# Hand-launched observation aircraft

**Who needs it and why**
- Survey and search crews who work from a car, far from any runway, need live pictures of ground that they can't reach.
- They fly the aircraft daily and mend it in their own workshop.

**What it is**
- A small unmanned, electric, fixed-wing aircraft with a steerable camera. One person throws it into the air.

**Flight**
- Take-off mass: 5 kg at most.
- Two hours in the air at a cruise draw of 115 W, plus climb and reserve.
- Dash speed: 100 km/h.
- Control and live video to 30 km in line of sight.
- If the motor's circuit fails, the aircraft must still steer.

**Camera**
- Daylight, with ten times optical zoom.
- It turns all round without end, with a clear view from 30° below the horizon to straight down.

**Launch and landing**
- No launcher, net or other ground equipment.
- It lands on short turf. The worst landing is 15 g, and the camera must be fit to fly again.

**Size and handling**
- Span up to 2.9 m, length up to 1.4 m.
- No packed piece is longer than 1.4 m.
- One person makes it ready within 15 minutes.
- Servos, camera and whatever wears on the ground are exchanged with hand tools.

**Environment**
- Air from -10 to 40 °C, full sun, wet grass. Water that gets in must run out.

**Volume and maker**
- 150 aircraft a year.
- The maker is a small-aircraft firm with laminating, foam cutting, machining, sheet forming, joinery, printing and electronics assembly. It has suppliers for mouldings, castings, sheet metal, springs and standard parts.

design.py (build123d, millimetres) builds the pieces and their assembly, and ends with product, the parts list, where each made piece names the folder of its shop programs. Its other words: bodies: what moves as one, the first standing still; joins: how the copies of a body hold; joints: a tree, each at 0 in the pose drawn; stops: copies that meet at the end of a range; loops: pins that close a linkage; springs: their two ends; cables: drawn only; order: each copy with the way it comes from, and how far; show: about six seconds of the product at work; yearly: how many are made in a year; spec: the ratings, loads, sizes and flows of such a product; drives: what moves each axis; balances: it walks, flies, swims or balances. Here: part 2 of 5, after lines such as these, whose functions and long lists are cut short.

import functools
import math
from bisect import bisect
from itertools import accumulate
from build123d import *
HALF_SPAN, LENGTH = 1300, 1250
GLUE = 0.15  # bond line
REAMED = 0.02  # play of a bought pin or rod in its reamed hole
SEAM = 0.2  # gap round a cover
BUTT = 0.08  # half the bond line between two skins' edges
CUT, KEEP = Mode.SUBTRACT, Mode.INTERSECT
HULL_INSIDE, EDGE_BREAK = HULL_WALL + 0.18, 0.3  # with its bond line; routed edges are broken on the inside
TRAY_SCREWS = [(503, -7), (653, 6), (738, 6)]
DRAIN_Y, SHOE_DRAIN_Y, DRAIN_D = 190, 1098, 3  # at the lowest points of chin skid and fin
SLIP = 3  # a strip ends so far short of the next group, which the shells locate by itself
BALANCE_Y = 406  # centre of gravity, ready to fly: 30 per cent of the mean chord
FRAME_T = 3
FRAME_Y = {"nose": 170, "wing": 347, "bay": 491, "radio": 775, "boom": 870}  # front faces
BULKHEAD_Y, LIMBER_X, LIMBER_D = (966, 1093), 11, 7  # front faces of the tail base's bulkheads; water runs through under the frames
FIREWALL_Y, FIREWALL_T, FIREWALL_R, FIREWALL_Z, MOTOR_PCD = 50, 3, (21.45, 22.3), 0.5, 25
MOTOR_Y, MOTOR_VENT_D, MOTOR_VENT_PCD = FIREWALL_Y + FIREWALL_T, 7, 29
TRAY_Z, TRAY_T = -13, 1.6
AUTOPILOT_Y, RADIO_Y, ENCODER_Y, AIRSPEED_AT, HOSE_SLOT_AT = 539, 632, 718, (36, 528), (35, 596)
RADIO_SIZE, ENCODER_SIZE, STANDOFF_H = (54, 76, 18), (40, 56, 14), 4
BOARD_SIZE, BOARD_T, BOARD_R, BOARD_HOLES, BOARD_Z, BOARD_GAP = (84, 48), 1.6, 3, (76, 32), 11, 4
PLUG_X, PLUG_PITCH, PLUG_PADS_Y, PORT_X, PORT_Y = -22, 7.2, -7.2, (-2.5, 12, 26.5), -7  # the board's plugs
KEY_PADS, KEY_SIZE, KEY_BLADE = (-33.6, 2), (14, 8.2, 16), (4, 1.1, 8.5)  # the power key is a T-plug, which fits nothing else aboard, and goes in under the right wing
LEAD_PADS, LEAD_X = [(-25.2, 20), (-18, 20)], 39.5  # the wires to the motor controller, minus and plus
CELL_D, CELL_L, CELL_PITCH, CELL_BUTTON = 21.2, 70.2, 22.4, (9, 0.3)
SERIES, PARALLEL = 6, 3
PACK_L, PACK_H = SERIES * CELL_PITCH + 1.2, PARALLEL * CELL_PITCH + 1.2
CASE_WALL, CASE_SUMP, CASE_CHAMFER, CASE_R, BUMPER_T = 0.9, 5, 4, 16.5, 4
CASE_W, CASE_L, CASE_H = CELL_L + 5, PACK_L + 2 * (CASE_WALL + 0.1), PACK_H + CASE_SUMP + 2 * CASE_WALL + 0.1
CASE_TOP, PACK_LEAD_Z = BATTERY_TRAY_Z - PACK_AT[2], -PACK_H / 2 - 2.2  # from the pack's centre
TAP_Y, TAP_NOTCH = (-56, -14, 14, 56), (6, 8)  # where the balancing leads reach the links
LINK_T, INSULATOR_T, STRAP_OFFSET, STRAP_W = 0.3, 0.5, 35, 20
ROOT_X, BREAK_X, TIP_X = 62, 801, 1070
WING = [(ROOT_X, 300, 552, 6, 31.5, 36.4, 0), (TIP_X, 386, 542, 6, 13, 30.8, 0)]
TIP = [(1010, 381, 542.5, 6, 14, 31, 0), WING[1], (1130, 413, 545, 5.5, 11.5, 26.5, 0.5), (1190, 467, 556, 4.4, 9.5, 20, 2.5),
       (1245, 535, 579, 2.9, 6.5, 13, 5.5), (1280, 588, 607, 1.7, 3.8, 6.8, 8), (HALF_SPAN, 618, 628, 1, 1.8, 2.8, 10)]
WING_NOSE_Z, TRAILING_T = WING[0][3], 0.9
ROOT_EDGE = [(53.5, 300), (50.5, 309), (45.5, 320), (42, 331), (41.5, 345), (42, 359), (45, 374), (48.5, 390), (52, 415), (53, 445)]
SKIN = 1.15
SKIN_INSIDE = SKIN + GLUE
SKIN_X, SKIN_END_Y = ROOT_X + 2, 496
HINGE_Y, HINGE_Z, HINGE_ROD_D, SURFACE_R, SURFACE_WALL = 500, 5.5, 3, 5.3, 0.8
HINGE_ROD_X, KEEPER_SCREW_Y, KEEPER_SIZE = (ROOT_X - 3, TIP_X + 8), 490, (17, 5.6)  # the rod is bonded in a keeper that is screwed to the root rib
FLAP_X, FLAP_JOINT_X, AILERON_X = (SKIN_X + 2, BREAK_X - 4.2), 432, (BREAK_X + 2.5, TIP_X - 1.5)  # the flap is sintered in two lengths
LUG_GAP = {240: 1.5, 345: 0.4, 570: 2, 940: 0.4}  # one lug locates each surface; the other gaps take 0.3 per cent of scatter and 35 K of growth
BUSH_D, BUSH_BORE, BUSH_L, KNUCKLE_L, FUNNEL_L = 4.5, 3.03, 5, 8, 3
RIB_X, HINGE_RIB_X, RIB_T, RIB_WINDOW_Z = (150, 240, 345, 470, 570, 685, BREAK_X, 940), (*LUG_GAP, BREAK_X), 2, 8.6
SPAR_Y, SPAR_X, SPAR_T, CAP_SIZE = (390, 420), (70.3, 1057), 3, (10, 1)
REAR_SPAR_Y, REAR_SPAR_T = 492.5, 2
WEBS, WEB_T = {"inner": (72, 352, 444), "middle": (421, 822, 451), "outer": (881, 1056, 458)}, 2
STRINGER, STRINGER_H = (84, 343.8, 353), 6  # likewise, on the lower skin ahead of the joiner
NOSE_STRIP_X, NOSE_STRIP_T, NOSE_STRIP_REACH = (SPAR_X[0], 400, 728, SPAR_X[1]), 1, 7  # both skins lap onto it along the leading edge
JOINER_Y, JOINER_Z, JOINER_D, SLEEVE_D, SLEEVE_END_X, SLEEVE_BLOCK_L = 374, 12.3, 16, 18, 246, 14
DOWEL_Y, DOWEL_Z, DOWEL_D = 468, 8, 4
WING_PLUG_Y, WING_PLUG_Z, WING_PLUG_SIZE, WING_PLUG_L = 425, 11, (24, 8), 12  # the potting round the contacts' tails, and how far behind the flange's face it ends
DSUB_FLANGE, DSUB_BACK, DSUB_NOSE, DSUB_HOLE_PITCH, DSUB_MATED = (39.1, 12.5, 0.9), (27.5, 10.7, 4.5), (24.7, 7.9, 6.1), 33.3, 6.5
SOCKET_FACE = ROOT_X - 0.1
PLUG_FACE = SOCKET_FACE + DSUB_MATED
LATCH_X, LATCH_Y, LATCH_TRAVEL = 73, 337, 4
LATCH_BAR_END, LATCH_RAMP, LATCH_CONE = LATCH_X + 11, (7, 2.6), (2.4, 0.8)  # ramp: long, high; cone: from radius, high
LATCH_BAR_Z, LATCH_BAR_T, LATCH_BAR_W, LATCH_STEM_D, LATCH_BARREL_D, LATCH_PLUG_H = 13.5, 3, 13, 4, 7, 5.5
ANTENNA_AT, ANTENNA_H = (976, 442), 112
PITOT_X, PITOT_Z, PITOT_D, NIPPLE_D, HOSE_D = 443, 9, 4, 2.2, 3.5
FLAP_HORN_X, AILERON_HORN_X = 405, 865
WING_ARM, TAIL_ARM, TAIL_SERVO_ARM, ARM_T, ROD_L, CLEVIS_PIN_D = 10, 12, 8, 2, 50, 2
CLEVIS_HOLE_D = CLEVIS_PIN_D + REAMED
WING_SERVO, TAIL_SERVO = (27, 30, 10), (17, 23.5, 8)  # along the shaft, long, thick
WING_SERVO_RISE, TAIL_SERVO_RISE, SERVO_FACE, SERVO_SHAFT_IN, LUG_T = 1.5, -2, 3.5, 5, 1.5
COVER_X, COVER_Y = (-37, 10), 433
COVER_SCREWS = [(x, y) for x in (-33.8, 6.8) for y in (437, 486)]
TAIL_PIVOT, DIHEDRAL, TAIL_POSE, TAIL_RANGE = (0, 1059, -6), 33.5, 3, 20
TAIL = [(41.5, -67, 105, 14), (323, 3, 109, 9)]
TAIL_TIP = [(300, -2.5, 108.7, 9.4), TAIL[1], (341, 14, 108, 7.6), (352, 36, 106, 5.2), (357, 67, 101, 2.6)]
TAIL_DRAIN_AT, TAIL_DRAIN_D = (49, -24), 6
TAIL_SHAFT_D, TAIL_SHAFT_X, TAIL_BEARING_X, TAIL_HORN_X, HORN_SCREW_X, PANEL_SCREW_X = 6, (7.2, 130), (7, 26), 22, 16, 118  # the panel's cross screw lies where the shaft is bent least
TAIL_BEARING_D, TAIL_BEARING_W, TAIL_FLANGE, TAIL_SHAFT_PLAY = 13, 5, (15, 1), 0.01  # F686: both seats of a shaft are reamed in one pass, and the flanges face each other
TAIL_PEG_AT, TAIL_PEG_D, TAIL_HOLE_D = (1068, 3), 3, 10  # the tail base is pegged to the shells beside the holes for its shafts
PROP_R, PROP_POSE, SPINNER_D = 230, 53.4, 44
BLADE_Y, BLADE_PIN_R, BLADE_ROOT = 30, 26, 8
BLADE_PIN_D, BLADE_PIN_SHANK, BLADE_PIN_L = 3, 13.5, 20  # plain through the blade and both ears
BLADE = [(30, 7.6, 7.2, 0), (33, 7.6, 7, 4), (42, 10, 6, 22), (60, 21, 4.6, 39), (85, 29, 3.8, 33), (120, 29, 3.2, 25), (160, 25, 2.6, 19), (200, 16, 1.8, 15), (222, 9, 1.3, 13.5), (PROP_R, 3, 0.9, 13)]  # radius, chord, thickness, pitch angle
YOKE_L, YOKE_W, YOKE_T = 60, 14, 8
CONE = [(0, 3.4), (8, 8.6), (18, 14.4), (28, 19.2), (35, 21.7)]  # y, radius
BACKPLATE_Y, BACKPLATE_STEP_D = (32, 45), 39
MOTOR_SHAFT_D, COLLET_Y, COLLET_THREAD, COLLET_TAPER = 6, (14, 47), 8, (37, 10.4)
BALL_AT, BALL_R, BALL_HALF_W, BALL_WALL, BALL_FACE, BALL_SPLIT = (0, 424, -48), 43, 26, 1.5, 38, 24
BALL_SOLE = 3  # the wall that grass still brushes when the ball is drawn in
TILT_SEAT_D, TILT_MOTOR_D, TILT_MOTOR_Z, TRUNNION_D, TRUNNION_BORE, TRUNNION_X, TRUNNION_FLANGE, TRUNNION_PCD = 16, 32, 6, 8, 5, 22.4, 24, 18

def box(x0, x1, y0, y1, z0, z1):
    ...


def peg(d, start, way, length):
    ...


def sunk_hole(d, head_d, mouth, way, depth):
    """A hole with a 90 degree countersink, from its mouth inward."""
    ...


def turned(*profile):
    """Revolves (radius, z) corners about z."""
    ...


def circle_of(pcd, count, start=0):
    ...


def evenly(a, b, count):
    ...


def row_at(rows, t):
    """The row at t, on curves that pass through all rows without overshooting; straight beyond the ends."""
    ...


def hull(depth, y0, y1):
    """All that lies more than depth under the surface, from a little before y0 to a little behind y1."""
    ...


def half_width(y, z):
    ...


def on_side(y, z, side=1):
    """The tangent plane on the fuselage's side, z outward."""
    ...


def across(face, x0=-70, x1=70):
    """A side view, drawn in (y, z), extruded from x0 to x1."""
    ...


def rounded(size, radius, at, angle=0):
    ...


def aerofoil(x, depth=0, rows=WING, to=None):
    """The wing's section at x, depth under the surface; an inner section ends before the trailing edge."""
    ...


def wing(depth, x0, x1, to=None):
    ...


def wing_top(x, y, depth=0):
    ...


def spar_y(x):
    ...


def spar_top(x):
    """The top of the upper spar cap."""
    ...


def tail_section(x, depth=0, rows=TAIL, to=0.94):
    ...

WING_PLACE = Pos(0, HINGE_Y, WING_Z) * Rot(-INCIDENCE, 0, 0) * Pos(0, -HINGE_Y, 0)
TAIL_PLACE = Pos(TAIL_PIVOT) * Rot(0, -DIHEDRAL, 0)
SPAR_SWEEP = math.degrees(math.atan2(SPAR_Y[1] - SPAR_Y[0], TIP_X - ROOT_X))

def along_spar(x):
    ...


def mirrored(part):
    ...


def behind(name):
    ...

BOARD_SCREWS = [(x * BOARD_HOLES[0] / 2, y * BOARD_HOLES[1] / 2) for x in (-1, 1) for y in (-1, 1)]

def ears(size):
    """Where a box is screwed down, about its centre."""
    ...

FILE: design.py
def make_avionics_tray():
    """Its screws locate the middle group of frames in the shells."""
    y0, y1, top = behind("bay") + 0.1, FRAME_Y["radio"] - SLIP, TRAY_Z + TRAY_T
    seats = [on_side(*at, side) for at in TRAY_SCREWS for side in (1, -1)]
    with BuildPart() as tray:
        add(box(-60, 60, y0, y1, TRAY_Z, top))
        for size, y in (((26, 60), AUTOPILOT_Y), ((46, 64), RADIO_Y), ((34, 44), ENCODER_Y)):
            extrude(rounded(size, 8, (0, y)), -20, mode=CUT)
        extrude(rounded((6, 24), 2.9, HOSE_SLOT_AT), -20, mode=CUT)
        for seat in seats:
            x, y, z = seat.origin
            add(box(*sorted((x, math.copysign(half_width(y, top) - 7, x))), y - 1, y + 1, TRAY_Z + 0.5, z))
            add(peg(6, seat.origin, -seat.z_dir, 8))
        add(hull(HULL_INSIDE, y0, y1), mode=KEEP)
        add([peg(1.7, seat.origin, -seat.z_dir, 9) for seat in seats], mode=CUT)
        for size, y in ((RADIO_SIZE, RADIO_Y), (ENCODER_SIZE, ENCODER_Y)):
            with Locations(*((u, y + v, top) for u, v in ears(size))):
                add(peg(6, (0, 0, 0), (0, 0, 1), STANDOFF_H))
                add(peg(1.7, (0, 0, -2), (0, 0, 1), 8), mode=CUT)
    return tray.part


def make_damping_pad():
    with BuildPart() as pad:
        extrude(rounded((10, 70), 2, (0, 0)), 3)
    return pad.part


def make_battery_bumper():
    with BuildPart() as bumper:
        extrude(rounded((64, 26), 4, (0, 0)), BUMPER_T)
    return bumper.part


def keeper_plan(grow=0):
    return rounded([size + 2 * grow for size in KEEPER_SIZE], 2.5 + grow, ((KEEPER_SCREW_Y + HINGE_Y) / 2, HINGE_Z))


def dsub_seat(floor):
    """A recess for the flange, from the wing's joint to x = floor, and the way through for the rear shell"""
    plan = lambda size: rounded((size[0] + 0.4, size[1] + 0.4), 1, (WING_PLUG_Y, WING_PLUG_Z))
    return [across(plan(DSUB_FLANGE), *sorted((ROOT_X, floor))), across(plan(DSUB_BACK), 0, 100)]


@functools.cache
def make_left_root_plate():
    """The fairing between fuselage and wing, with the seats for joiner, latch bar, plug and dowel. Its bond cures with the wings latched on, which sets them all. A pip under it marks the balance point."""
    sections = [WING_PLACE * Face(Pos(x - ROOT_X, 0, 0) * aerofoil(ROOT_X, depth)) for x, depth in ((41, -1.4), (ROOT_X - 0.1, 0))]
    with BuildPart() as room:
        extrude(Face(aerofoil(ROOT_X, 2, to=0.88)).translate((-2.1, 0, 0)), 40, dir=(-1, 0, 0))
        add([peg(SLEEVE_D + 5, (0, JOINER_Y, JOINER_Z), (1, 0, 0), 70), box(0, 70, JOINER_Y - 7, JOINER_Y + 7, -5, 30), box(0, 70, DOWEL_Y - 4.5, DOWEL_Y + 4.5, -5, 30),
             box(0, 70, LATCH_Y - 10, LATCH_Y + 10, LATCH_BAR_Z - 3, 30), box(0, 70, WING_PLUG_Y - 16, WING_PLUG_Y + 16, -5, 30)], mode=CUT)
    with BuildPart() as plate:
        loft(sections, ruled=True)
        with Locations(WING_PLACE):
            add(room.part, mode=CUT)
            add([peg(SLEEVE_D + 0.2, (0, JOINER_Y, JOINER_Z), (1, 0, 0), 70), sunk_hole(DOWEL_D + 0.2, DOWEL_D + 2.6, (ROOT_X - 0.1, DOWEL_Y, DOWEL_Z), (-1, 0, 0), 60),
                 across(keeper_plan(0.5), HINGE_ROD_X[0] - 2.4),
                 box(0, 70, LATCH_Y - LATCH_BAR_W / 2 - 0.1, LATCH_Y + LATCH_BAR_W / 2 + 0.1, LATCH_BAR_Z - 0.1, LATCH_BAR_Z + LATCH_BAR_T + 0.1),
                 *dsub_seat(SOCKET_FACE - DSUB_FLANGE[2])], mode=CUT)
            add(peg(3, (ROOT_X - 2.8, BALANCE_Y, 1), (0, 0, -1), 1.8))
        add(hull(-GLUE, WING[0][1], WING[0][2]), mode=CUT)
        with BuildSketch():
            with BuildLine():
                Spline(*ROOT_EDGE)
                Polyline(ROOT_EDGE[-1], (0, ROOT_EDGE[-1][1]), (0, ROOT_EDGE[0][1]), ROOT_EDGE[0])
            make_face()
        extrude(amount=80, both=True, mode=CUT)
    return plate.part


def make_right_root_plate():
    return mirrored(make_left_root_plate())


def latch_bar_plan():
    with BuildSketch() as plan:
        RectangleRounded(2 * LATCH_BAR_END, LATCH_BAR_W, 1.5)
        with Locations((LATCH_X, 0), (-LATCH_X, 0)):
            Circle(LATCH_BARREL_D / 2 + 0.25, mode=CUT)
        with Locations((LATCH_X + 8, 0), (-LATCH_X - 8, 0)):
            Rectangle(16, LATCH_STEM_D + 0.6, mode=CUT)
    return plan.face()


def make_latch_bar():
    """Ties the two wings together through the fuselage. The ramps under its prongs press each latch pin down, until its barrel springs up into the keyhole."""
    length, height = LATCH_RAMP
    with BuildPart() as bar:
        extrude(latch_bar_plan(), LATCH_BAR_T)
        with BuildSketch(Plane.XZ):
            for side in (1, -1):
                add(Face(Wire.make_polygon([(side * x, z) for x, z in ((LATCH_BAR_END - length, 0), (LATCH_BAR_END, 0), (LATCH_BAR_END, height))][::side])))
        extrude(amount=LATCH_BAR_W, both=True, mode=CUT)
    return bar.part


def make_power_board():
    """Power key, current shunt, two fuses and the three regulated rails."""
    with BuildPart() as board:
        with BuildSketch():
            RectangleRounded(*BOARD_SIZE, BOARD_R)
            with Locations(*BOARD_SCREWS):
                Circle(1.6, mode=CUT)
            with Locations(*LEAD_PADS):
                Circle(1.5, mode=CUT)
            with Locations(*((PLUG_X + side * PLUG_PITCH / 2, PLUG_PADS_Y) for side in (1, -1)), *((KEY_PADS[0], KEY_PADS[1] + side * PLUG_PITCH / 2) for side in (1, -1))):
                Circle(1.35, mode=CUT)
        extrude(amount=BOARD_T)
    return board.part


# ---------------------------------------------------------------- battery

def make_cell_holder():
    with BuildPart() as holder:
        with BuildSketch():
            RectangleRounded(PACK_L, PACK_H, (CELL_PITCH + 1.2) / 2)
            with GridLocations(CELL_PITCH, CELL_PITCH, SERIES, PARALLEL):
                Circle(CELL_D / 2 + 0.1, mode=CUT)
            with GridLocations(CELL_PITCH, CELL_PITCH, SERIES - 1, PARALLEL - 1):
                Circle(3.6, mode=CUT)
        extrude(amount=10)
    return holder.part


def cell_link(groups):
    """Joins the ends of one or two groups of cells; the slits let each spot lie flat on its cell. An end link has a tab for its lead."""
    with BuildPart() as link:
        with BuildSketch():
            RectangleRounded((groups - 1) * CELL_PITCH + 14, (PARALLEL - 1) * CELL_PITCH + 14, 5)
            if groups == 1:
                add(rounded((10, 14), 2, (0, PACK_H / 2 - 4.5)))
            with GridLocations(CELL_PITCH, CELL_PITCH, groups, PARALLEL):
                SlotOverall(6, 1.2, mode=CUT)
        extrude(amount=LINK_T)
    return link.part


def make_series_link():
    return cell_link(2)


def make_end_link():
    return cell_link(1)


def make_pack_insulator():
    with BuildPart() as insulator:
        with BuildSketch():
            RectangleRounded(PACK_L, PACK_H, (CELL_PITCH + 1.2) / 2)
            with Locations(*((y, PACK_H / 2) for y in TAP_Y)):
                RectangleRounded(TAP_NOTCH[0], 2 * TAP_NOTCH[1], 2, mode=CUT)
        extrude(amount=INSULATOR_T)
    return insulator.part


def case_body(inset):
    """About the pack's centre; its lower edges are eased to clear the belly pan."""
    w, l, low, top = CASE_W / 2 - inset, CASE_L / 2 - inset, CASE_TOP - CASE_H + inset, CASE_TOP - CASE_WALL + inset
    with BuildPart() as body:
        add(box(-w, w, -l, l, low, top))
        chamfer(body.edges().filter_by(Axis.Y).group_by(Axis.Z)[0], CASE_CHAMFER - 0.6 * inset)
        add(across(rounded((2 * l, 2 * CASE_H), CASE_R - inset, (0, low + CASE_H))), mode=KEEP)
        extrude(rounded((2 * w, 2 * l), 1.8 - inset, (0, 0)), CASE_H, both=True, mode=KEEP)
    return body.part


def make_pack_case():
    """Shuts in cells, links, tabs and protection board; only the two insulated leads come out, sealed in their holes"""
    with BuildPart() as case:
        add(case_body(0))
        add(case_body(CASE_WALL), mode=CUT)
        add([peg(3.6, (PLUG_X + side * PLUG_PITCH / 2, 0, PACK_LEAD_Z), (0, 1, 0), CASE_L) for side in (1, -1)], mode=CUT)
    return case.part


def make_pack_lid():
    """Bonded on the case and the cell holders; a lip at each end locates it"""
    inside = CASE_L / 2 - CASE_WALL - GLUE
    with BuildPart() as lid:
        extrude(rounded((CASE_W, CASE_L), 1.8, (0, 0)), CASE_WALL)
        add([box(2 - CASE_W / 2, CASE_W / 2 - 2, y, y + CASE_WALL, -3, 0) for y in (-inside, inside - CASE_WALL)])
    return lid.part


# ---------------------------------------------------------------- wing

def skin(z0, z1):
    with BuildPart() as part:
        add(wing(0, SKIN_X - 4, TIP_X + 4))
        add(box(SKIN_X, TIP_X, 200, SKIN_END_Y, z0, z1), mode=KEEP)
        add(wing(SKIN, SKIN_X - 4, TIP_X + 4), mode=CUT)
    return part.part


def upper_skin_holes(side):
    """Mouth, direction and diameter: the latch button's hole, and the pitot tube's on the left or the antenna's on the right."""
    latch = (Vector(LATCH_X, LATCH_Y, wing_top(LATCH_X, LATCH_Y)), Vector(0, 0, -1), LATCH_STEM_D + 0.6)
    pitot = (Vector(PITOT_X, row_at(WING, PITOT_X)[0], PITOT_Z), Vector(0, 1, 0), PITOT_D + 0.3)
    antenna = (Vector(*ANTENNA_AT, wing_top(*ANTENNA_AT)), Vector(0, 0, -1), 7)
    return [latch, pitot if side > 0 else antenna]


@functools.cache
def upper_skin(side):
    with BuildPart() as part:
        add(skin(WING_NOSE_Z + BUTT, 40))
        add([peg(d, mouth - way * 2, way, 9) for mouth, way, d in upper_skin_holes(side)], mode=CUT)
    return part.part


def make_left_upper_skin():
    return upper_skin(1)


def make_right_upper_skin():
    return mirrored(upper_skin(-1))


def cover_plan(grow=0):
    """The outline of a servo cover, x from the horn."""
    return rounded((COVER_X[1] - COVER_X[0] + 2 * grow, 80 + 2 * grow), 3 + grow, (sum(COVER_X) / 2, COVER_Y + 40))


def lower_skin_cutouts():
    return [Pos(x, 0) * cover_plan(SEAM) for x in (FLAP_HORN_X, AILERON_HORN_X)], [Face(Wire.make_circle(4.3, Plane((LATCH_X, LATCH_Y, 0))))]


@functools.cache
def make_left_lower_skin():
    with BuildPart() as part:
        add(skin(-5, WING_NOSE_Z - BUTT))
        add([Solid.extrude(Pos(0, 0, -1) * face, (0, 0, 4)) for faces in lower_skin_cutouts() for face in faces], mode=CUT)
    return part.part


def make_right_lower_skin():
    return mirrored(make_left_lower_skin())


def nose_strip_y(x):
    """The rear edge of the strip in the leading edge."""
    return row_at(WING, x)[0] + SKIN_INSIDE + NOSE_STRIP_REACH


def web_slot_z(x, y):
    """Where the slots of a web and a rib meet."""
    return (wing_top(x, y, SKIN_INSIDE) + SKIN_INSIDE) / 2


def rib(x):
    """Seen from the tip. It drops over spars, web and stringer from above; the spar caps lie in its notches, and the nose strip butts on its front."""
    y, top, cap_w = spar_y(x), spar_top(x), CAP_SIZE[0] + 0.3
    web_y = next(at for x0, x1, at in WEBS.values() if x0 < x < x1)
    windows = [(nose_strip_y(x) + 8, y - 10), (y + 8, web_y - 4)]
    with BuildPart() as part:
        with BuildSketch() as outline:
            add(Plane.YZ.offset(x).to_local_coords(Face(aerofoil(x, SKIN_INSIDE + 0.03))))
            with Locations((REAR_SPAR_Y + 2, 0)):
                Rectangle(80, 60, align=(Align.MIN, Align.CENTER), mode=CUT)
            with Locations((nose_strip_y(x) + GLUE, 0)):
                Rectangle(80, 60, align=(Align.MAX, Align.CENTER), mode=CUT)
            if x in HINGE_RIB_X:
                with Locations((HINGE_Y - 4, HINGE_Z)):
                    SlotCenterToCenter(8, 2 * (HINGE_Z - SKIN_INSIDE - 0.1))
                with Locations((HINGE_Y, HINGE_Z)):
                    Circle((HINGE_ROD_D + REAMED) / 2, mode=CUT)
            with Locations((y, 0)):
                Rectangle(cap_w, 2 * (SKIN_INSIDE + CAP_SIZE[1] + 0.1), mode=CUT)
                Rectangle(SPAR_T + 0.3, top + SKIN_INSIDE, mode=CUT)
            with Locations((y, top - CAP_SIZE[1] - 0.1)):
                Rectangle(cap_w, 5, align=(Align.CENTER, Align.MIN), mode=CUT)
            with Locations((REAR_SPAR_Y, 0)):
                Rectangle(REAR_SPAR_T + 0.2, 2 * 4.6, mode=CUT)
            with Locations((web_y, 0)):
                Rectangle(WEB_T + 0.2, 2 * web_slot_z(x, web_y), mode=CUT)
            if x < SLEEVE_END_X:
                with Locations((JOINER_Y, JOINER_Z)):
                    Circle(SLEEVE_D / 2 + 0.1, mode=CUT)
                with Locations((STRINGER[2], 0)):
                    Rectangle(WEB_T + 0.2, 2 * (SKIN_INSIDE + STRINGER_H + 0.1), mode=CUT)
            for y0, y1 in windows[x < SLEEVE_END_X:]:
                with Locations(((y0 + y1) / 2, RIB_WINDOW_Z)):
                    SlotOverall(y1 - y0, 8, mode=CUT)
        extrude(outline.sketch, RIB_T / 2, both=True)
    return part.part


def make_rib_a():
    return rib(RIB_X[0])


def make_rib_b():
    return rib(RIB_X[1])


def make_rib_c():
    return rib(RIB_X[2])


def make_rib_d():
    return rib(RIB_X[3])


def make_rib_e():
    return rib(RIB_X[4])


def make_rib_f():
    return rib(RIB_X[5])


def make_rib_g():
    return rib(RIB_X[6])


def make_rib_h():
    return rib(RIB_X[7])


def spar_line(drop):
    return [(along_spar(x), spar_top(x) - drop) for x in evenly(*SPAR_X, 6)]


def make_spar_web():
    foot, top = SKIN_INSIDE + CAP_SIZE[1] + 0.05, spar_line(CAP_SIZE[1] + 0.05)
    with BuildPart() as web:
        with BuildSketch():
            Polygon((top[0][0], foot), (top[-1][0], foot), *top[::-1], align=None)
            with Locations(*((along_spar(x), (spar_top(x) + SKIN_INSIDE) / 2 - 0.1) for x in RIB_X)):
                Rectangle(RIB_T + 0.3, 20, align=(Align.CENTER, Align.MIN), mode=CUT)
            with Locations((along_spar(PITOT_X), PITOT_Z)):
                Circle(2.5, mode=CUT)
        extrude(amount=SPAR_T / 2, both=True)
    return web.part


def make_rear_spar():
    top = [(x, wing_top(x, REAR_SPAR_Y, SKIN_INSIDE) - 0.05) for x in evenly(*SPAR_X, 4)]
    with BuildPart() as spar:
        with BuildSketch():
            Polygon((SPAR_X[0], SKIN_INSIDE), (SPAR_X[1], SKIN_INSIDE), *top[::-1], align=None)
            with Locations(*((x, 4.5) for x in RIB_X)):
                Rectangle(RIB_T + 0.2, 20, align=(Align.CENTER, Align.MIN), mode=CUT)
            with Locations((FLAP_HORN_X, 0), (AILERON_HORN_X, 0)):
                RectangleRounded(7, 8, 1, mode=CUT)
        extrude(amount=REAR_SPAR_T / 2, both=True)
    return spar.part


def skin_web(x0, x1, y):
    """Ties the two skins together between the spars."""
    top = [(x, wing_top(x, y, SKIN_INSIDE) - 0.05) for x in evenly(x0, x1, 2)]
    with BuildPart() as web:
        with BuildSketch():
            Polygon((x0, SKIN_INSIDE), (x1, SKIN_INSIDE), *top[::-1], align=None)
            with Locations(*((x, web_slot_z(x, y) - 0.1) for x in RIB_X if x0 < x < x1)):
                Rectangle(RIB_T + 0.2, 20, align=(Align.CENTER, Align.MIN), mode=CUT)
        extrude(amount=WEB_T / 2, both=True)
    return web.part


def make_inner_web():
    return skin_web(*WEBS["inner"])


def make_middle_web():
    return skin_web(*WEBS["middle"])


def make_outer_web():
    return skin_web(*WEBS["outer"])


def make_stringer():
    with BuildPart() as stringer:
        add(box(*STRINGER[:2], SKIN_INSIDE, SKIN_INSIDE + STRINGER_H, -WEB_T / 2, WEB_T / 2))
    return stringer.part


@functools.cache
def nose_strip(k):
    """One of three lengths of the channel that lies behind the skins' seam."""
    x0, x1 = NOSE_STRIP_X[k] + 0.1, NOSE_STRIP_X[k + 1] - 0.1
    plan = Face(Wire.make_polygon([(x0, 200, -5), (x1, 200, -5), (x1, nose_strip_y(x1), -5), (x0, nose_strip_y(x0), -5)]))
    with BuildPart() as strip:
        extrude(plan, 45, dir=(0, 0, 1))
        for depth, mode in ((SKIN_INSIDE, KEEP), (SKIN_INSIDE + NOSE_STRIP_T, CUT)):
            add(Solid.make_loft([aerofoil(x, depth, to=0.8) for x in (x0 - 1, x1 + 1)], ruled=True), mode=mode)
    return strip.part


def make_left_inner_nose_strip():
    return nose_strip(0)


def make_left_middle_nose_strip():
    with BuildPart() as strip:
        add(nose_strip(1))
        add(peg(PITOT_D + 0.3, (PITOT_X, 200, PITOT_Z), (0, 1, 0), 200), mode=CUT)
    return strip.part


def make_left_outer_nose_strip():
    return nose_strip(2)


def make_right_inner_nose_strip():
    return mirrored(nose_strip(0))


def make_right_middle_nose_strip():
    return mirrored(nose_strip(1))


def make_right_outer_nose_strip():
    return mirrored(nose_strip(2))


def sleeve_block(x0, x1):
    """Fills the wing's depth round the sleeve, and leads the joiner's force into the spar's web and caps"""
    cap = -CAP_SIZE[0] / 2 - GLUE
    with BuildPart() as block:
        add(wing(SKIN_INSIDE + GLUE, x0, x1))
        add([box(0, TIP_X, 200, JOINER_Y - SLEEVE_D / 2 - 2, -5, 40), peg(SLEEVE_D + 0.2, (0, JOINER_Y, JOINER_Z), (1, 0, 0), TIP_X)], mode=CUT)
        with Locations(Pos(ROOT_X, SPAR_Y[0]) * Rot(0, 0, SPAR_SWEEP)):
            add([box(-20, TIP_X, y, 300, z0, z1) for y, z0, z1 in ((-SPAR_T / 2 - GLUE, -5, 40), (cap, -5, SKIN_INSIDE + CAP_SIZE[1] + GLUE), (cap, spar_top(x1) - CAP_SIZE[1] - GLUE, 40))], mode=CUT)
    return block.part


def make_left_sleeve_block():
    end = RIB_X[1] - RIB_T / 2 - GLUE
    return sleeve_block(end - SLEEVE_BLOCK_L, end)


def make_right_sleeve_block():
    return mirrored(make_left_sleeve_block())

@functools.cache
def make_left_root_rib():
    """Closes the wing's root; it holds the sleeve, the latch, the plug, the dowel and the hinge rod's end."""
    x0, x1, boss = ROOT_X + 0.05, SPAR_X[0] - 0.3, [WING_PLUG_Y + side * (DSUB_FLANGE[0] / 2 + 2) for side in (-1, 1)]
    with BuildPart() as core:
        add(wing(SKIN_INSIDE, ROOT_X + 1, LATCH_BAR_END + 5))
        add([box(0, 100, REAR_SPAR_Y + 1, 600, -5, 40), box(x1, 100, 200, LATCH_Y - 10, -5, 40), box(x1, 100, LATCH_Y + 10, boss[0], -5, 40), box(LATCH_BAR_END + 1.8, 100, 200, 600, -5, 40),
             box(WEBS["inner"][0] - 0.4, 100, *boss, -5, 40), box(x1, 100, boss[1], 600, -5, 40)], mode=CUT)
        add([across(rounded(size, 3, at), SKIN_X, 100) for size, at in (((15, 10), (317, 9)), ((12, 16), (354, 12)), ((16, 17), (395, 12.5)), ((14, 12), (454, 9.5)), ((11, 8), (480, 7)))], mode=CUT)
    with BuildPart() as part:
        add(wing(0, x0, SKIN_X - 0.1))
        add(box(0, 100, HINGE_Y + 4, 600, -5, 40), mode=CUT)
        add([core.part, sleeve_block(x1 - 1, x1 + SLEEVE_BLOCK_L)])
        add([peg(SLEEVE_D + 0.2, (0, JOINER_Y, JOINER_Z), (1, 0, 0), 100), peg(DOWEL_D + 0.1, (0, DOWEL_Y, DOWEL_Z), (1, 0, 0), 100),
             peg(HINGE_ROD_D + REAMED, (0, HINGE_Y, HINGE_Z), (1, 0, 0), 100), peg(1.6, (0, KEEPER_SCREW_Y, HINGE_Z), (1, 0, 0), 100),
             *dsub_seat(PLUG_FACE + DSUB_FLANGE[2])], mode=CUT)
        pocket = lambda x, grow: Plane.YZ.offset(x) * Pos(LATCH_Y, LATCH_BAR_Z + LATCH_BAR_T / 2) * Face.make_rect(LATCH_BAR_W + 0.5 + 2 * grow, LATCH_BAR_T + 0.4 + 2 * grow)
        loft([pocket(x0 - 0.5, 1.5), pocket(x0 + 1, 0), pocket(LATCH_BAR_END + 0.5, 0)], ruled=True, mode=CUT)
        with Locations((LATCH_X, LATCH_Y, 0)):
            add([peg(8.1, (0, 0, -1), (0, 0, 1), LATCH_PLUG_H + 1), peg(LATCH_BARREL_D + 0.3, (0, 0, 0), (0, 0, 1), LATCH_BAR_Z), peg(LATCH_STEM_D + 0.3, (0, 0, 0), (0, 0, 1), 40)], mode=CUT)
    return part.part


def make_right_root_rib():
    return mirrored(make_left_root_rib())


def make_rod_keeper():
    """Holds the hinge rod in the wing, and is the grip by which it is drawn"""
    with BuildPart() as keeper:
        extrude(keeper_plan().translate((-HINGE_Y, -HINGE_Z)), ROOT_X + 0.05 - HINGE_ROD_X[0])
        add([peg(HINGE_ROD_D + 0.1, (0, 0, 0), (0, 0, 1), 9), peg(2.3, (KEEPER_SCREW_Y - HINGE_Y, 0, 0), (0, 0, 1), 9)], mode=CUT)
    return keeper.part


LATCH_SHOULDER_Z = LATCH_BAR_Z + LATCH_BAR_T + 0.2
LATCH_BARREL_L = LATCH_SHOULDER_Z - LATCH_TRAVEL - LATCH_PLUG_H
LATCH_STEM_L, LATCH_POCKET_D, LATCH_POCKET_L = 15, 5, 4.2


def make_latch_pin():
    """Its barrel stands in the latch bar's keyhole; pressed down by a thumb, or by the bar's ramps on its cone, its stem slips through the slot. z from the shoulder."""
    stem, barrel, pocket, foot = LATCH_STEM_D / 2, LATCH_BARREL_D / 2, LATCH_POCKET_D / 2, -LATCH_BARREL_L
    with BuildPart() as pin:
        add(turned((0, foot + LATCH_POCKET_L), (pocket, foot + LATCH_POCKET_L), (pocket, foot), (barrel, foot), (barrel, -LATCH_CONE[1]), (LATCH_CONE[0], 0), (stem, 0),
                   (stem, LATCH_STEM_L - 0.3), (stem - 0.3, LATCH_STEM_L), (0, LATCH_STEM_L)))
    return pin.part


def make_latch_plug():
    with BuildPart() as plug:
        add(turned((0, 0), (4, 0), (4, LATCH_PLUG_H - 0.3), (3.7, LATCH_PLUG_H), (0, LATCH_PLUG_H)))
    return plug.part


def make_latch_button():
    with BuildPart() as button:
        with BuildSketch():
            SlotOverall(14, 7, rotation=90)
        extrude(amount=2.4)
        fillet(button.edges().group_by(Axis.Z)[-1], 1)
        add(peg(LATCH_STEM_D + 0.1, (0, 0, 0), (0, 0, 1), 1.4), mode=CUT)
    return button.part


LATCH_SPRING = {"wire": 0.4, "outer": 4.6, "active_coils": 5, "free_length": 12, "fitted_length": LATCH_TRAVEL + LATCH_POCKET_L, "ends": "closed"}


def make_latch_spring():
    return tube(LATCH_SPRING["outer"], LATCH_SPRING["outer"] - 2 * LATCH_SPRING["wire"], LATCH_SPRING["fitted_length"])


TIP_HOLE_X = HINGE_ROD_X[1] + 1


@functools.cache
def make_left_tip():
    x0 = TIP_X + 0.1
    with BuildPart() as lap:
        add(wing(SKIN_INSIDE, SPAR_X[1] + 0.5, x0 + 0.5))
        add(box(0, 2000, REAR_SPAR_Y + 1, 700, -5, 40), mode=CUT)
    with BuildPart() as room:
        add(Solid.make_loft([aerofoil(x, SKIN, [(at, front + 2.4, *rest) for at, front, *rest in TIP], 0.84) for x in evenly(x0 + 2, 1210, 8)]))
        add([peg(7, (0, HINGE_Y, HINGE_Z), (1, 0, 0), TIP_HOLE_X + 3), box(0, 1160, 468, 469, -5, 40)], mode=CUT)
    with BuildPart() as tip:
        add(Solid.make_loft([aerofoil(x, 0, TIP) for x in evenly(x0, HALF_SPAN, 14)]))
        add(lap.part)
        add(room.part, mode=CUT)
        add([across(rounded(size, 3, at), 1000, x0 + 4) for size, at in (((60, 9), (434, 7)), ((17, 7), (481, 6)))], mode=CUT)
        add(peg(HINGE_ROD_D + REAMED, (TIP_HOLE_X, HINGE_Y, HINGE_Z), (-1, 0, 0), 40), mode=CUT)
    return tip.part


def make_right_tip():
    return mirrored(make_left_tip())


def make_pitot_mount():
    """Fills the left wing's nose behind the nose strip. The hose is drawn out through it, pushed onto the pitot tube, and goes back in with it"""
    front = row_at(WING, PITOT_X)[0]
    with BuildPart() as mount:
        add(wing(SKIN_INSIDE, PITOT_X - 5, PITOT_X + 5))
        add([box(0, 2000, front + 22, 700, -5, 40), box(0, 2000, 200, nose_strip_y(PITOT_X + 5) + 0.1, -5, 40)], mode=CUT)
        add(peg(PITOT_D + 0.1, (PITOT_X, front - 5, PITOT_Z), (0, 1, 0), 40), mode=CUT)
    return mount.part


def make_antenna_mount():
    """Stands between the right wing's skins"""
    x, y = ANTENNA_AT
    with BuildPart() as mount:
        add(wing(SKIN_INSIDE, x - 10, x + 10))
        add(peg(16, (x, y, -1), (0, 0, 1), 30), mode=KEEP)
        add([peg(6.5, (x, y, -1), (0, 0, 1), 30), box(x - 10, x, y - 2.5, y + 2.5, -1, 10)], mode=CUT)
    return mirrored(mount.part)


def surface_section(x, depth=0):
    """A flap's or aileron's section about its hinge: a round nose and two flat faces."""
    r, chord, low = SURFACE_R - depth, row_at(WING, x)[1] - HINGE_Y, -SURFACE_R + depth
    rise = TRAILING_T - SURFACE_R
    slope = math.asin(SURFACE_R / math.hypot(chord, rise)) - math.atan2(rise, chord)
    shoulder = Vector(x, r * math.sin(slope), r * math.cos(slope))
    end = chord if not depth else shoulder.Y + (shoulder.Z - low - 1) / math.tan(slope)
    heel, edge = Vector(x, end, low), Vector(x, end, shoulder.Z - (end - shoulder.Y) * math.tan(slope))
    return Wire([Edge.make_three_point_arc((x, 0, low), (x, -r, 0), shoulder), Edge.make_line(shoulder, edge), Edge.make_line(edge, heel), Edge.make_line(heel, (x, 0, low))])


def surface_body(x0, x1, depth=0):
    return Solid.make_loft([surface_section(x, depth) for x in (x0, x1)], ruled=True)


HORN_REACH = 14


def knuckles(x0, x1):
    """A surface's stretches of solid nose at its ends and lugs, and its slots for the lugs, each as (start, end)."""
    inside = [(x - RIB_T / 2 - gap, x + RIB_T / 2 + gap) for x, gap in LUG_GAP.items() if x0 < x < x1]
    return [(x0 - 1, x0 + KNUCKLE_L), *((a - FUNNEL_L - 2, b + KNUCKLE_L) for a, b in inside), (x1 - KNUCKLE_L - FUNNEL_L, x1 + 1)], inside


def bushes(x0, x1):
    """Where the hinge bushes of a surface begin: at its two ends, and outboard of each lug."""
    return [x0 + 1.5, *(b + 1.5 for _, b in knuckles(x0, x1)[1]), x1 - 1.5 - BUSH_L]


BUSH_X = [*bushes(*FLAP_X), *bushes(*AILERON_X)]


def control_surface(x0, x1, horn_x=None):
    """Hollow, with knuckles for the hinge rod at its ends, beside each rib's lug and round the horn. A funnel leads the rod into each; the bushes are bonded into pockets in the nose."""
    (solid, slots), bore = knuckles(x0, x1), HINGE_ROD_D + 0.3
    with BuildPart() as room:
        add(surface_body(x0 + 1, x1 - 1, SURFACE_WALL))
        add([box(a, b, -9, 6.5, -9, 9) for a, b in solid], mode=CUT)
        if horn_x:
            add(box(horn_x - 2 - FUNNEL_L, horn_x + 4, -9, HORN_REACH + 1.5, -9, 9), mode=CUT)
    with BuildPart() as part:
        add(surface_body(x0, x1))
        add(room.part, mode=CUT)
        add([peg(bore, (x0 - 1, 0, 0), (1, 0, 0), x1 - x0 + 2), across(rounded((12, 4.4), 2.1, (14, -1.7)), x0 - 1, x0 + 2), across(rounded((12, 4.4), 2.1, (14, -1.7)), x1 - 2, x1 + 1)], mode=CUT)
        add([box(a, b, -9, 5.2, -9, 9) for a, b in slots] + [across(rounded((12, BUSH_D + 0.1), BUSH_D / 2, (BUSH_D / 2 - 5.95, 0)), x - 0.1, x + BUSH_L + 0.1) for x in BUSH_X if x0 < x < x1], mode=CUT)
        add([Solid.make_cone(SURFACE_R - 1.1, bore / 2, FUNNEL_L, Plane((x, 0, 0), z_dir=(1, 0, 0))) for x in (*(a for a, _ in solid[1:]), *([horn_x - 2 - FUNNEL_L] if horn_x else []))], mode=CUT)
        if horn_x:
            add(box(horn_x - ARM_T / 2 - 0.1, horn_x + ARM_T / 2 + 0.1, -9, HORN_REACH + 0.1, -9, 9), mode=CUT)
    return part.part


@functools.cache
def make_left_inner_flap():
    with BuildPart() as flap:
        add(control_surface(FLAP_X[0], FLAP_JOINT_X, FLAP_HORN_X))
        add([across(rounded((3, 2.4), 1, (y, z)), FLAP_JOINT_X - 1, FLAP_JOINT_X + 6) for y, z in ((3.9, 2), (24, -3))])
    return flap.part


@functools.cache
def make_left_outer_flap():
    with BuildPart() as flap:
        add(control_surface(FLAP_JOINT_X + 0.05, FLAP_X[1]))
        add([across(rounded((3.2, 2.6), 1.1, (y, z)), FLAP_JOINT_X, FLAP_JOINT_X + 6.5) for y, z in ((3.9, 2), (24, -3))], mode=CUT)
    return flap.part


@functools.cache
def make_left_aileron():
    return control_surface(*AILERON_X, AILERON_HORN_X)


def make_right_inner_flap():
    return mirrored(make_left_inner_flap())


def make_right_outer_flap():
    return mirrored(make_left_outer_flap())


def make_right_aileron():
    return mirrored(make_left_aileron())


def make_horn():
    with BuildPart() as horn:
        with BuildSketch() as outline:
            Circle(SURFACE_R - 0.1)
            Polygon((0, 0.1 - SURFACE_R), (HORN_REACH, 0.1 - SURFACE_R), (HORN_REACH, 1.9), (1.2, SURFACE_R - 0.3), align=None)
            Polygon((-2.4, -WING_ARM), (2.25, -WING_ARM - 0.8), (5, -4), (-2.8, -4), align=None)
            with Locations((0, -WING_ARM)):
                Circle(2.4)
                Circle(CLEVIS_HOLE_D / 2, mode=CUT)
            Circle(BUSH_BORE / 2, mode=CUT)
        extrude(outline.sketch, ARM_T / 2, both=True)
    return horn.part


def servo_lugs(size):
    """The two screw holes of a servo, from its arm."""
    return [(-SERVO_FACE - size[0] / 2, -SERVO_SHAFT_IN - 3), (-SERVO_FACE - size[0] / 2, size[1] - SERVO_SHAFT_IN + 3)]


COVER_T = SKIN_INSIDE


def make_servo_frame():
    """Bonded on the lower skin round the servo's window; x from its middle."""
    middle = sum(COVER_X) / 2
    with BuildPart() as part:
        extrude(Pos(0, 0, COVER_T) * rounded((55, 62), 4, (0, 460)), 1.6)
        with Locations(*((x - middle, y, COVER_T) for x, y in COVER_SCREWS)):
            add(peg(5.4, (0, 0, 0), (0, 0, 1), 6))
        add(box(-17.5, 17.5, 437.5, 500, 0, 9), mode=CUT)
        add(box(-19.5, 19.5, 484.5, 487.5, 4.5, COVER_T + 6))
        with Locations(*((x - middle, y, 0) for x, y in COVER_SCREWS)):
            add(peg(1.6, (0, 0, 0), (0, 0, 1), 9), mode=CUT)
    return part.part


@functools.cache
def make_left_servo_cover():
    """Carries the servo, and fairs the pushrod, which runs under the skin; x from the horn"""
    shaft_y, post_h = HINGE_Y - ROD_L, HINGE_Z + WING_SERVO_RISE - LUG_T / 2
    tunnel = lambda wall: Face(Wire.make_polygon([(434.5 + wall, 0.5 + wall), (443 + wall / 3, 3.1 - WING_ARM + wall), (SKIN_END_Y + 9, 1.6 - WING_ARM + wall), (SKIN_END_Y + 9, 0.5 + wall)]))
    with BuildPart() as cover:
        extrude(cover_plan(), COVER_T)
        add(across(tunnel(0), -3.9, 3.9))
        fillet(cover.edges().filter_by(lambda e: e.center().Z < -5 and e.length > 20), 1.4)
        add(across(tunnel(0.9), -3, 3), mode=CUT)
        add(box(-50, 50, SKIN_END_Y, 600, -9, 9), mode=CUT)
        with Locations(*((x, shaft_y + y, 0) for x, y in servo_lugs(WING_SERVO))):
            add(peg(5.4, (0, 0, 0.5), (0, 0, 1), post_h - 0.5))
            add(peg(1.6, (0, 0, COVER_T), (0, 0, 1), 9), mode=CUT)
        with Locations(*COVER_SCREWS):
            add(sunk_hole(2.2, 3.9, (0, 0, 0), (0, 0, 1), 3), mode=CUT)
    return cover.part


def make_right_servo_cover():
    return mirrored(make_left_servo_cover())


# ---------------------------------------------------------------- tail

PANEL_SCREW_Z, TAIL_COLLAR_D = 4.3, 8


@functools.cache
def make_left_tail_panel():
    """Hollow, with two webs; it slides onto its shaft until its cross screw goes in, which leaves its collar 1 clear of the bearing."""
    root, knee = TAIL[0][0], TAIL[1][0]
    webs = [Solid.extrude(Face(Wire.make_polygon([(x0, y0, -9), (x1, y1, -9), (x1, y1 + 0.9, -9), (x0, y0 + 0.9, -9)])), (0, 0, 18))
            for x0, y0, x1, y1 in ((root, -0.45, TAIL_SHAFT_X[1], -0.45), (TAIL_SHAFT_X[1] - 1, -0.45, knee - 20, 32), (root, 42, knee - 20, 68))]
    with BuildPart() as room:
        add(Solid.make_loft([tail_section(x, SURFACE_WALL + 0.05, [(at, front + 1.2, *rest) for at, front, *rest in TAIL]) for x in evenly(root + 1.5, knee - 1, 4)], ruled=True))
        add(Solid.make_loft([tail_section(x, SURFACE_WALL + 0.15, [(at, front + 2, *rest) for at, front, *rest in TAIL_TIP], 0.86) for x in evenly(knee - 3, TAIL_TIP[2][0] + 5, 4)]))
        add([*webs, peg(TAIL_SHAFT_D + 2.4, (0, 0, 0), (1, 0, 0), TAIL_SHAFT_X[1] + 2), box(0, root + 8, -5, 5, -9, 9), box(PANEL_SCREW_X - 4.5, PANEL_SCREW_X + 4.5, -4.5, 4.5, -9, 9)], mode=CUT)
    with BuildPart() as panel:
        add(Solid.make_loft([tail_section(x) for x in evenly(root, knee, 4)], ruled=True))
        add(Solid.make_loft([tail_section(x, 0, TAIL_TIP) for x in evenly(knee, TAIL_TIP[-1][0], 8)]))
        add(peg(TAIL_COLLAR_D, (root + 1, 0, 0), (-1, 0, 0), root - TAIL_BEARING_X[1] - TAIL_BEARING_W))
        add(room.part, mode=CUT)
        add([across(rounded((18, 5), 2.4, (y, 0)), root - 1, root + 3) for y in (-40, 22, 58)], mode=CUT)
        add(peg(TAIL_SHAFT_D + 0.2, (0, 0, 0), (1, 0, 0), TAIL_SHAFT_X[1] + 0.5), mode=CUT)
        add([peg(5.2, (PANEL_SCREW_X, 0, PANEL_SCREW_Z), (0, 0, 1), 5), peg(2.6, (PANEL_SCREW_X, 0, -9), (0, 0, 1), 18), peg(TAIL_DRAIN_D, (*TAIL_DRAIN_AT, 0), (0, 0, -1), 9)], mode=CUT)
    return panel.part


def make_right_tail_panel():
    return mirrored(make_left_tail_panel())


def make_tail_shaft():
    """Along z; the cross holes run along x."""
    r, (z0, z1) = (TAIL_SHAFT_D - TAIL_SHAFT_PLAY) / 2, TAIL_SHAFT_X
    with BuildPart() as shaft:
        add(turned((0, z0), (r - 0.4, z0), (r, z0 + 0.4), (r, z1 - 0.4), (r - 0.4, z1), (0, z1)))
        add([peg(2, (-5, 0, HORN_SCREW_X), (1, 0, 0), 10), peg(2.5, (-5, 0, PANEL_SCREW_X), (1, 0, 0), 10)], mode=CUT)
    return shaft.part


HORN_HUB_D, HORN_HUB_X, HORN_NECK = 9.6, (TAIL_BEARING_X[0] + TAIL_BEARING_W + 0.2, TAIL_BEARING_X[1] - 0.2), 0.8


def tail_horn_plan():
    hub, eye = HORN_HUB_D / 2, 2.2
    sin = (hub - eye) / TAIL_ARM
    cos = math.sqrt(1 - sin * sin)
    a, b, c, d = (hub * sin, hub * cos), (hub * sin, -hub * cos), (TAIL_ARM + eye * sin, -eye * cos), (TAIL_ARM + eye * sin, eye * cos)
    return Face(Wire([Edge.make_three_point_arc(a, (-hub, 0), b), Edge.make_line(b, c), Edge.make_three_point_arc(c, (TAIL_ARM + eye, 0), d), Edge.make_line(d, a)]))


def make_tail_horn():
    """Along z, its arm along x. It locates the shaft between the bearings, whose inner rings alone its narrow ends can touch."""
    with BuildPart() as horn:
        add(peg(HORN_HUB_D, (0, 0, HORN_HUB_X[0] + HORN_NECK), (0, 0, 1), TAIL_HORN_X + ARM_T / 2 - HORN_HUB_X[0] - HORN_NECK))
        add(peg(TAIL_COLLAR_D, (0, 0, HORN_HUB_X[0]), (0, 0, 1), HORN_HUB_X[1] - HORN_HUB_X[0]))
        extrude(Pos(0, 0, TAIL_HORN_X - ARM_T / 2) * tail_horn_plan(), ARM_T)
        add([peg(TAIL_SHAFT_D + 0.02, (0, 0, 0), (0, 0, 1), 40), peg(CLEVIS_HOLE_D, (TAIL_ARM, 0, 0), (0, 0, 1), 40), peg(2.2, (-6, 0, HORN_SCREW_X), (1, 0, 0), 12)], mode=CUT)
    return horn.part


def make_tail_base():
    """Carries both tail shafts in their bearings, and both servos. Two pegs place it in the shells, its bulkheads set it square, and two webs lead the panels' bending across it"""
    shelf_top, lug_z, (inner, outer) = TAIL_SERVO_RISE - TAIL_SERVO[2] / 2 - 0.2, TAIL_SERVO_RISE - LUG_T / 2, TAIL_BEARING_X
    front, back = (y + FRAME_T / 2 - TAIL_PIVOT[1] for y in BULKHEAD_Y)
    lugs, end = [(TAIL_HORN_X + x, y - ROD_L) for x, y in servo_lugs(TAIL_SERVO)], outer + TAIL_BEARING_W
    room, seat_l, web = TAIL_FLANGE[0] / 2 + 0.3, TAIL_BEARING_W - TAIL_FLANGE[1], 2.5
    wall, peg_end = room + web + 0.1, half_width(*TAIL_PEG_AT) - 0.2
    with BuildPart() as side:
        add([box(-5, 24, front, back, shelf_top - 1.5, shelf_top), box(4, end, -wall, wall, -room - 1.6, -5.5), box(4, end, wall - web, wall, -room, 0), box(4, end, -wall, web - wall, -room, 0)])
        add([peg(16.6, (x0, 0, 0), (1, 0, 0), seat_l) for x0 in (inner, end - seat_l)])
        add([peg(5.4, (x, y, shelf_top - 1), (0, 0, 1), lug_z - shelf_top + 1) for x, y in lugs])
    with BuildPart() as bores:
        add([peg(TAIL_BEARING_D + REAMED, (3, 0, 0), (1, 0, 0), 40), peg(2 * room, (inner + seat_l, 0, 0), (1, 0, 0), end - inner - 2 * seat_l), *(peg(1.6, (x, y, -9), (0, 0, 1), 12) for x, y in lugs)])
    with BuildPart() as base:
        add([TAIL_PLACE * side.part, mirrored(TAIL_PLACE * side.part)])
        for y in BULKHEAD_Y:
            add(box(-40, 40, y, y + FRAME_T, -20, 40))
            add(Solid.extrude(Plane.XZ.offset(-y - 4) * rounded((36, 17), 8, (0, 9.5)), (0, -5, 0)), mode=CUT)
        add([box(-40, 40, TAIL_PIVOT[1] + y, TAIL_PIVOT[1] + y + web, -16, 7) for y in (-wall, wall - web)])
        add([peg(DRAIN_D + 1, (0, TAIL_PIVOT[1] + y, -20), (0, 0, 1), 10) for y in (-14, 0, 14)], mode=CUT)
        add(hull(HULL_INSIDE, *BULKHEAD_Y), mode=KEEP)
        add([peg(TAIL_PEG_D, (way * peg_end, *TAIL_PEG_AT), (-way, 0, 0), 6) for way in (1, -1)])
        add([TAIL_PLACE * bores.part, mirrored(TAIL_PLACE * bores.part)], mode=CUT)
    return base.part


# ---------------------------------------------------------------- propeller hub: z runs aft along the shaft, x along the yoke

YOKE_Y = (BLADE_Y - YOKE_T / 2, BLADE_Y + YOKE_T / 2)
YOKE_FLOOR = BLADE_PIN_R - BLADE_ROOT / 2
COLLET_RELIEF_Y, COLLET_BORE_Y, COLLET_SLIT = 26.5, 30, (1, 33)


def taper_r(y):
    return COLLET_THREAD / 2 + (COLLET_TAPER[1] - COLLET_THREAD) / 2 * (y - COLLET_TAPER[0]) / (COLLET_Y[1] - COLLET_TAPER[0])


def make_collet():
    """The nut draws its split taper into the backplate, which closes it on the motor's shaft."""
    r, (y0, y1) = COLLET_THREAD / 2, COLLET_Y
    with BuildPart() as collet:
        add(turned((0, y0), (r - 0.8, y0), (r, y0 + 0.8), (r, COLLET_TAPER[0]), (taper_r(y1), y1), (0, y1)))
        add([peg(MOTOR_SHAFT_D, (0, 0, COLLET_BORE_Y), (0, 0, 1), 30), peg(3, (0, 0, y0), (0, 0, 1), 10)], mode=CUT)
        add(box(-9, 9, -COLLET_SLIT[0] / 2, COLLET_SLIT[0] / 2, COLLET_SLIT[1], 60), mode=CUT)
    return collet.part


def backplate_profile():
    (y0, y1), step, rim = BACKPLATE_Y, BACKPLATE_STEP_D / 2, SPINNER_D / 2
    return [(4.05, y0), (step - 0.4, y0), (step, y0 + 0.4), (step, CONE[-1][0]), (CONE[-1][1], CONE[-1][0]), (rim, 38), (rim, y1), (rim - 1.5, y1), (rim - 1.5, 37.5), (7.5, 37.5), (7.5, y1),
            (taper_r(y1), y1), (4.05, COLLET_TAPER[0] + 0.4)]


def make_backplate():
    with BuildPart() as plate:
        add(turned(*backplate_profile()))
        add(box(-30, 30, -YOKE_W / 2 - 0.05, YOKE_W / 2 + 0.05, 0, YOKE_Y[1]), mode=CUT)
    return plate.part


def yoke_plan():
    with BuildSketch() as plan:
        RectangleRounded(YOKE_L, YOKE_W, 1)
        for side in (1, -1):
            add(rounded((20, BLADE_ROOT + 0.1), 1.5, (side * (YOKE_FLOOR + 10), 0)), mode=CUT)
    return plan.face()


def make_yoke():
    with BuildPart() as yoke:
        extrude(Pos(0, 0, YOKE_Y[0]) * yoke_plan(), YOKE_T)
        add([peg(8.1, (0, 0, 0), (0, 0, 1), 50), *(peg(BLADE_PIN_D + REAMED, (side * BLADE_PIN_R, -9, BLADE_Y), (0, 1, 0), 18) for side in (1, -1))], mode=CUT)
    return yoke.part


CONE_ROOM = [(COLLET_Y[0] - 1, 7), (19, 12.9), (28, 17.6), (BACKPLATE_Y[0] - 0.5, BACKPLATE_STEP_D / 2 - 1), (BACKPLATE_Y[0] - 0.5, BACKPLATE_STEP_D / 2 + 0.03), (CONE[-1][0], BACKPLATE_STEP_D / 2 + 0.03)]
CONE_SCREW_Y, CONE_SCREW_HOLE, CONE_COUNTERBORE = 4, 3.4, 6.2  # for an M3 cap screw


def make_cone():
    hole, counterbore = CONE_SCREW_HOLE / 2, CONE_COUNTERBORE / 2
    with BuildPart() as cone:
        with BuildSketch(Plane.XZ):
            with BuildLine():
                ThreePointArc(*((r, y) for y, r in CONE[::2]))
                Polyline(CONE[-1][::-1], *((r, y) for y, r in CONE_ROOM[::-1]), (hole, CONE_ROOM[0][0]), (hole, CONE_SCREW_Y), (counterbore, CONE_SCREW_Y), (counterbore, 0), CONE[0][::-1])
            make_face()
        revolve(axis=Axis.Z)
        add(box(-30, 30, -YOKE_W / 2 - 0.3, YOKE_W / 2 + 0.3, YOKE_Y[0] - 0.3, 40), mode=CUT)
    return cone.part


def make_blade():
    """A bought folding blade about its pin: x outward, y aft. The square corner of its root stops it against the yoke."""
    sections, r = [], BLADE_ROOT / 2
    for radius in evenly(BLADE[0][0], PROP_R, 25):
        chord, thick, angle = row_at(BLADE, radius)
        plane = Plane((radius - BLADE_PIN_R, 0, 0), x_dir=(0, -math.sin(math.radians(angle)), math.cos(math.radians(angle))), z_dir=(1, 0, 0))
        sections.append(Wire([Edge.make_ellipse(chord / 2, thick / 2, plane)]))
    with BuildPart() as blade:
        with BuildSketch() as root:
            Polygon((-r, -r + 0.1), (r + 0.5, -r + 0.1), (r + 0.5, r - 0.3), (0, 2.2), (0, 0), (-r, 0), align=None)
        extrude(root.sketch, r, both=True)
        add(turned((0, -r), (2.4, -r), (r - 0.05, -2.4), (r - 0.05, 2.4), (2.4, r), (0, r)))
        add([Solid.extrude(Face(Wire.make_polygon([(-r - 1, -9, side * (r - 2.6)), (-r + 2.6, -9, side * (r + 1)), (-r - 1, -9, side * (r + 1))])), (0, 18, 0)) for side in (1, -1)], mode=CUT)
        add(Solid.make_loft(sections))
        add(peg(BLADE_PIN_D + 0.05, (0, 0, -9), (0, 0, 1), 18), mode=CUT)
    return blade.part


def make_motor_stator():
    """Mount, bearing tube and twelve wound teeth of the bought outrunner; air reaches the teeth through four slots in the mount. z from its mounting face."""
    with BuildPart() as stator:
        add(turned((5, 0), (17, 0), (19, 6), (19, 9), (8, 9), (8, 44), (3.05, 44), (3.05, 0.5), (5, 0.5)))
        with BuildSketch(Plane.XY.offset(13)):
            with PolarLocations(12.3, 12):
                Rectangle(9.4, 3.6)
            with PolarLocations(16.6, 12):
                Rectangle(1.4, 7)
        extrude(amount=28)
        with BuildSketch():
            with PolarLocations(MOTOR_VENT_PCD / 2 + 4, 4, 45):
                SlotCenterToCenter(8, MOTOR_VENT_D)
        extrude(amount=10, mode=CUT)
        add([peg(3, (x, y, 0), (0, 0, 1), 7) for x, y in circle_of(MOTOR_PCD, 4)], mode=CUT)
    return stator.part


def make_motor_rotor():
    """Bell, magnets and shaft."""
    r = MOTOR_SHAFT_D / 2
    with BuildPart() as rotor:
        add(turned((0, COLLET_BORE_Y + 1 - MOTOR_Y), (r, COLLET_BORE_Y + 1 - MOTOR_Y), (r, 44.1), (18.2, 44.1), (18.2, 10), (21, 10), (21, 45), (17, 49), (0, 49)))
        add([peg(7, (x, y, 43), (0, 0, 1), 8) for x, y in circle_of(23, 6)], mode=CUT)
    return rotor.part


# ---------------------------------------------------------------- gimbal: the camera looks along -y and tilts about x

def ball(radius):
    return Solid.make_sphere(radius, Plane.YZ)


def ball_shell(y0, y1):
    with BuildPart() as shell:
        add(ball(BALL_R))
        add(box(-BALL_HALF_W, BALL_HALF_W, y0, y1, -50, 50), mode=KEEP)
        add(ball(BALL_R - (BALL_SOLE + BALL_WALL) / 2).translate((0, 0, (BALL_SOLE - BALL_WALL) / 2)).intersect(box(BALL_WALL - BALL_HALF_W, BALL_HALF_W - BALL_WALL, 2.5 - BALL_FACE, 50, -50, 50)), mode=CUT)
    return shell.part


TRUNNION_SCREWS = circle_of(TRUNNION_PCD, 3, 60)


def pad(d, face, way, length):
    """A round boss with a lead-in at its face."""
    return Location(Plane(face, z_dir=way)) * turned((0, 0), (d / 2 - 0.6, 0), (d / 2, 0.6), (d / 2, length), (0, length))
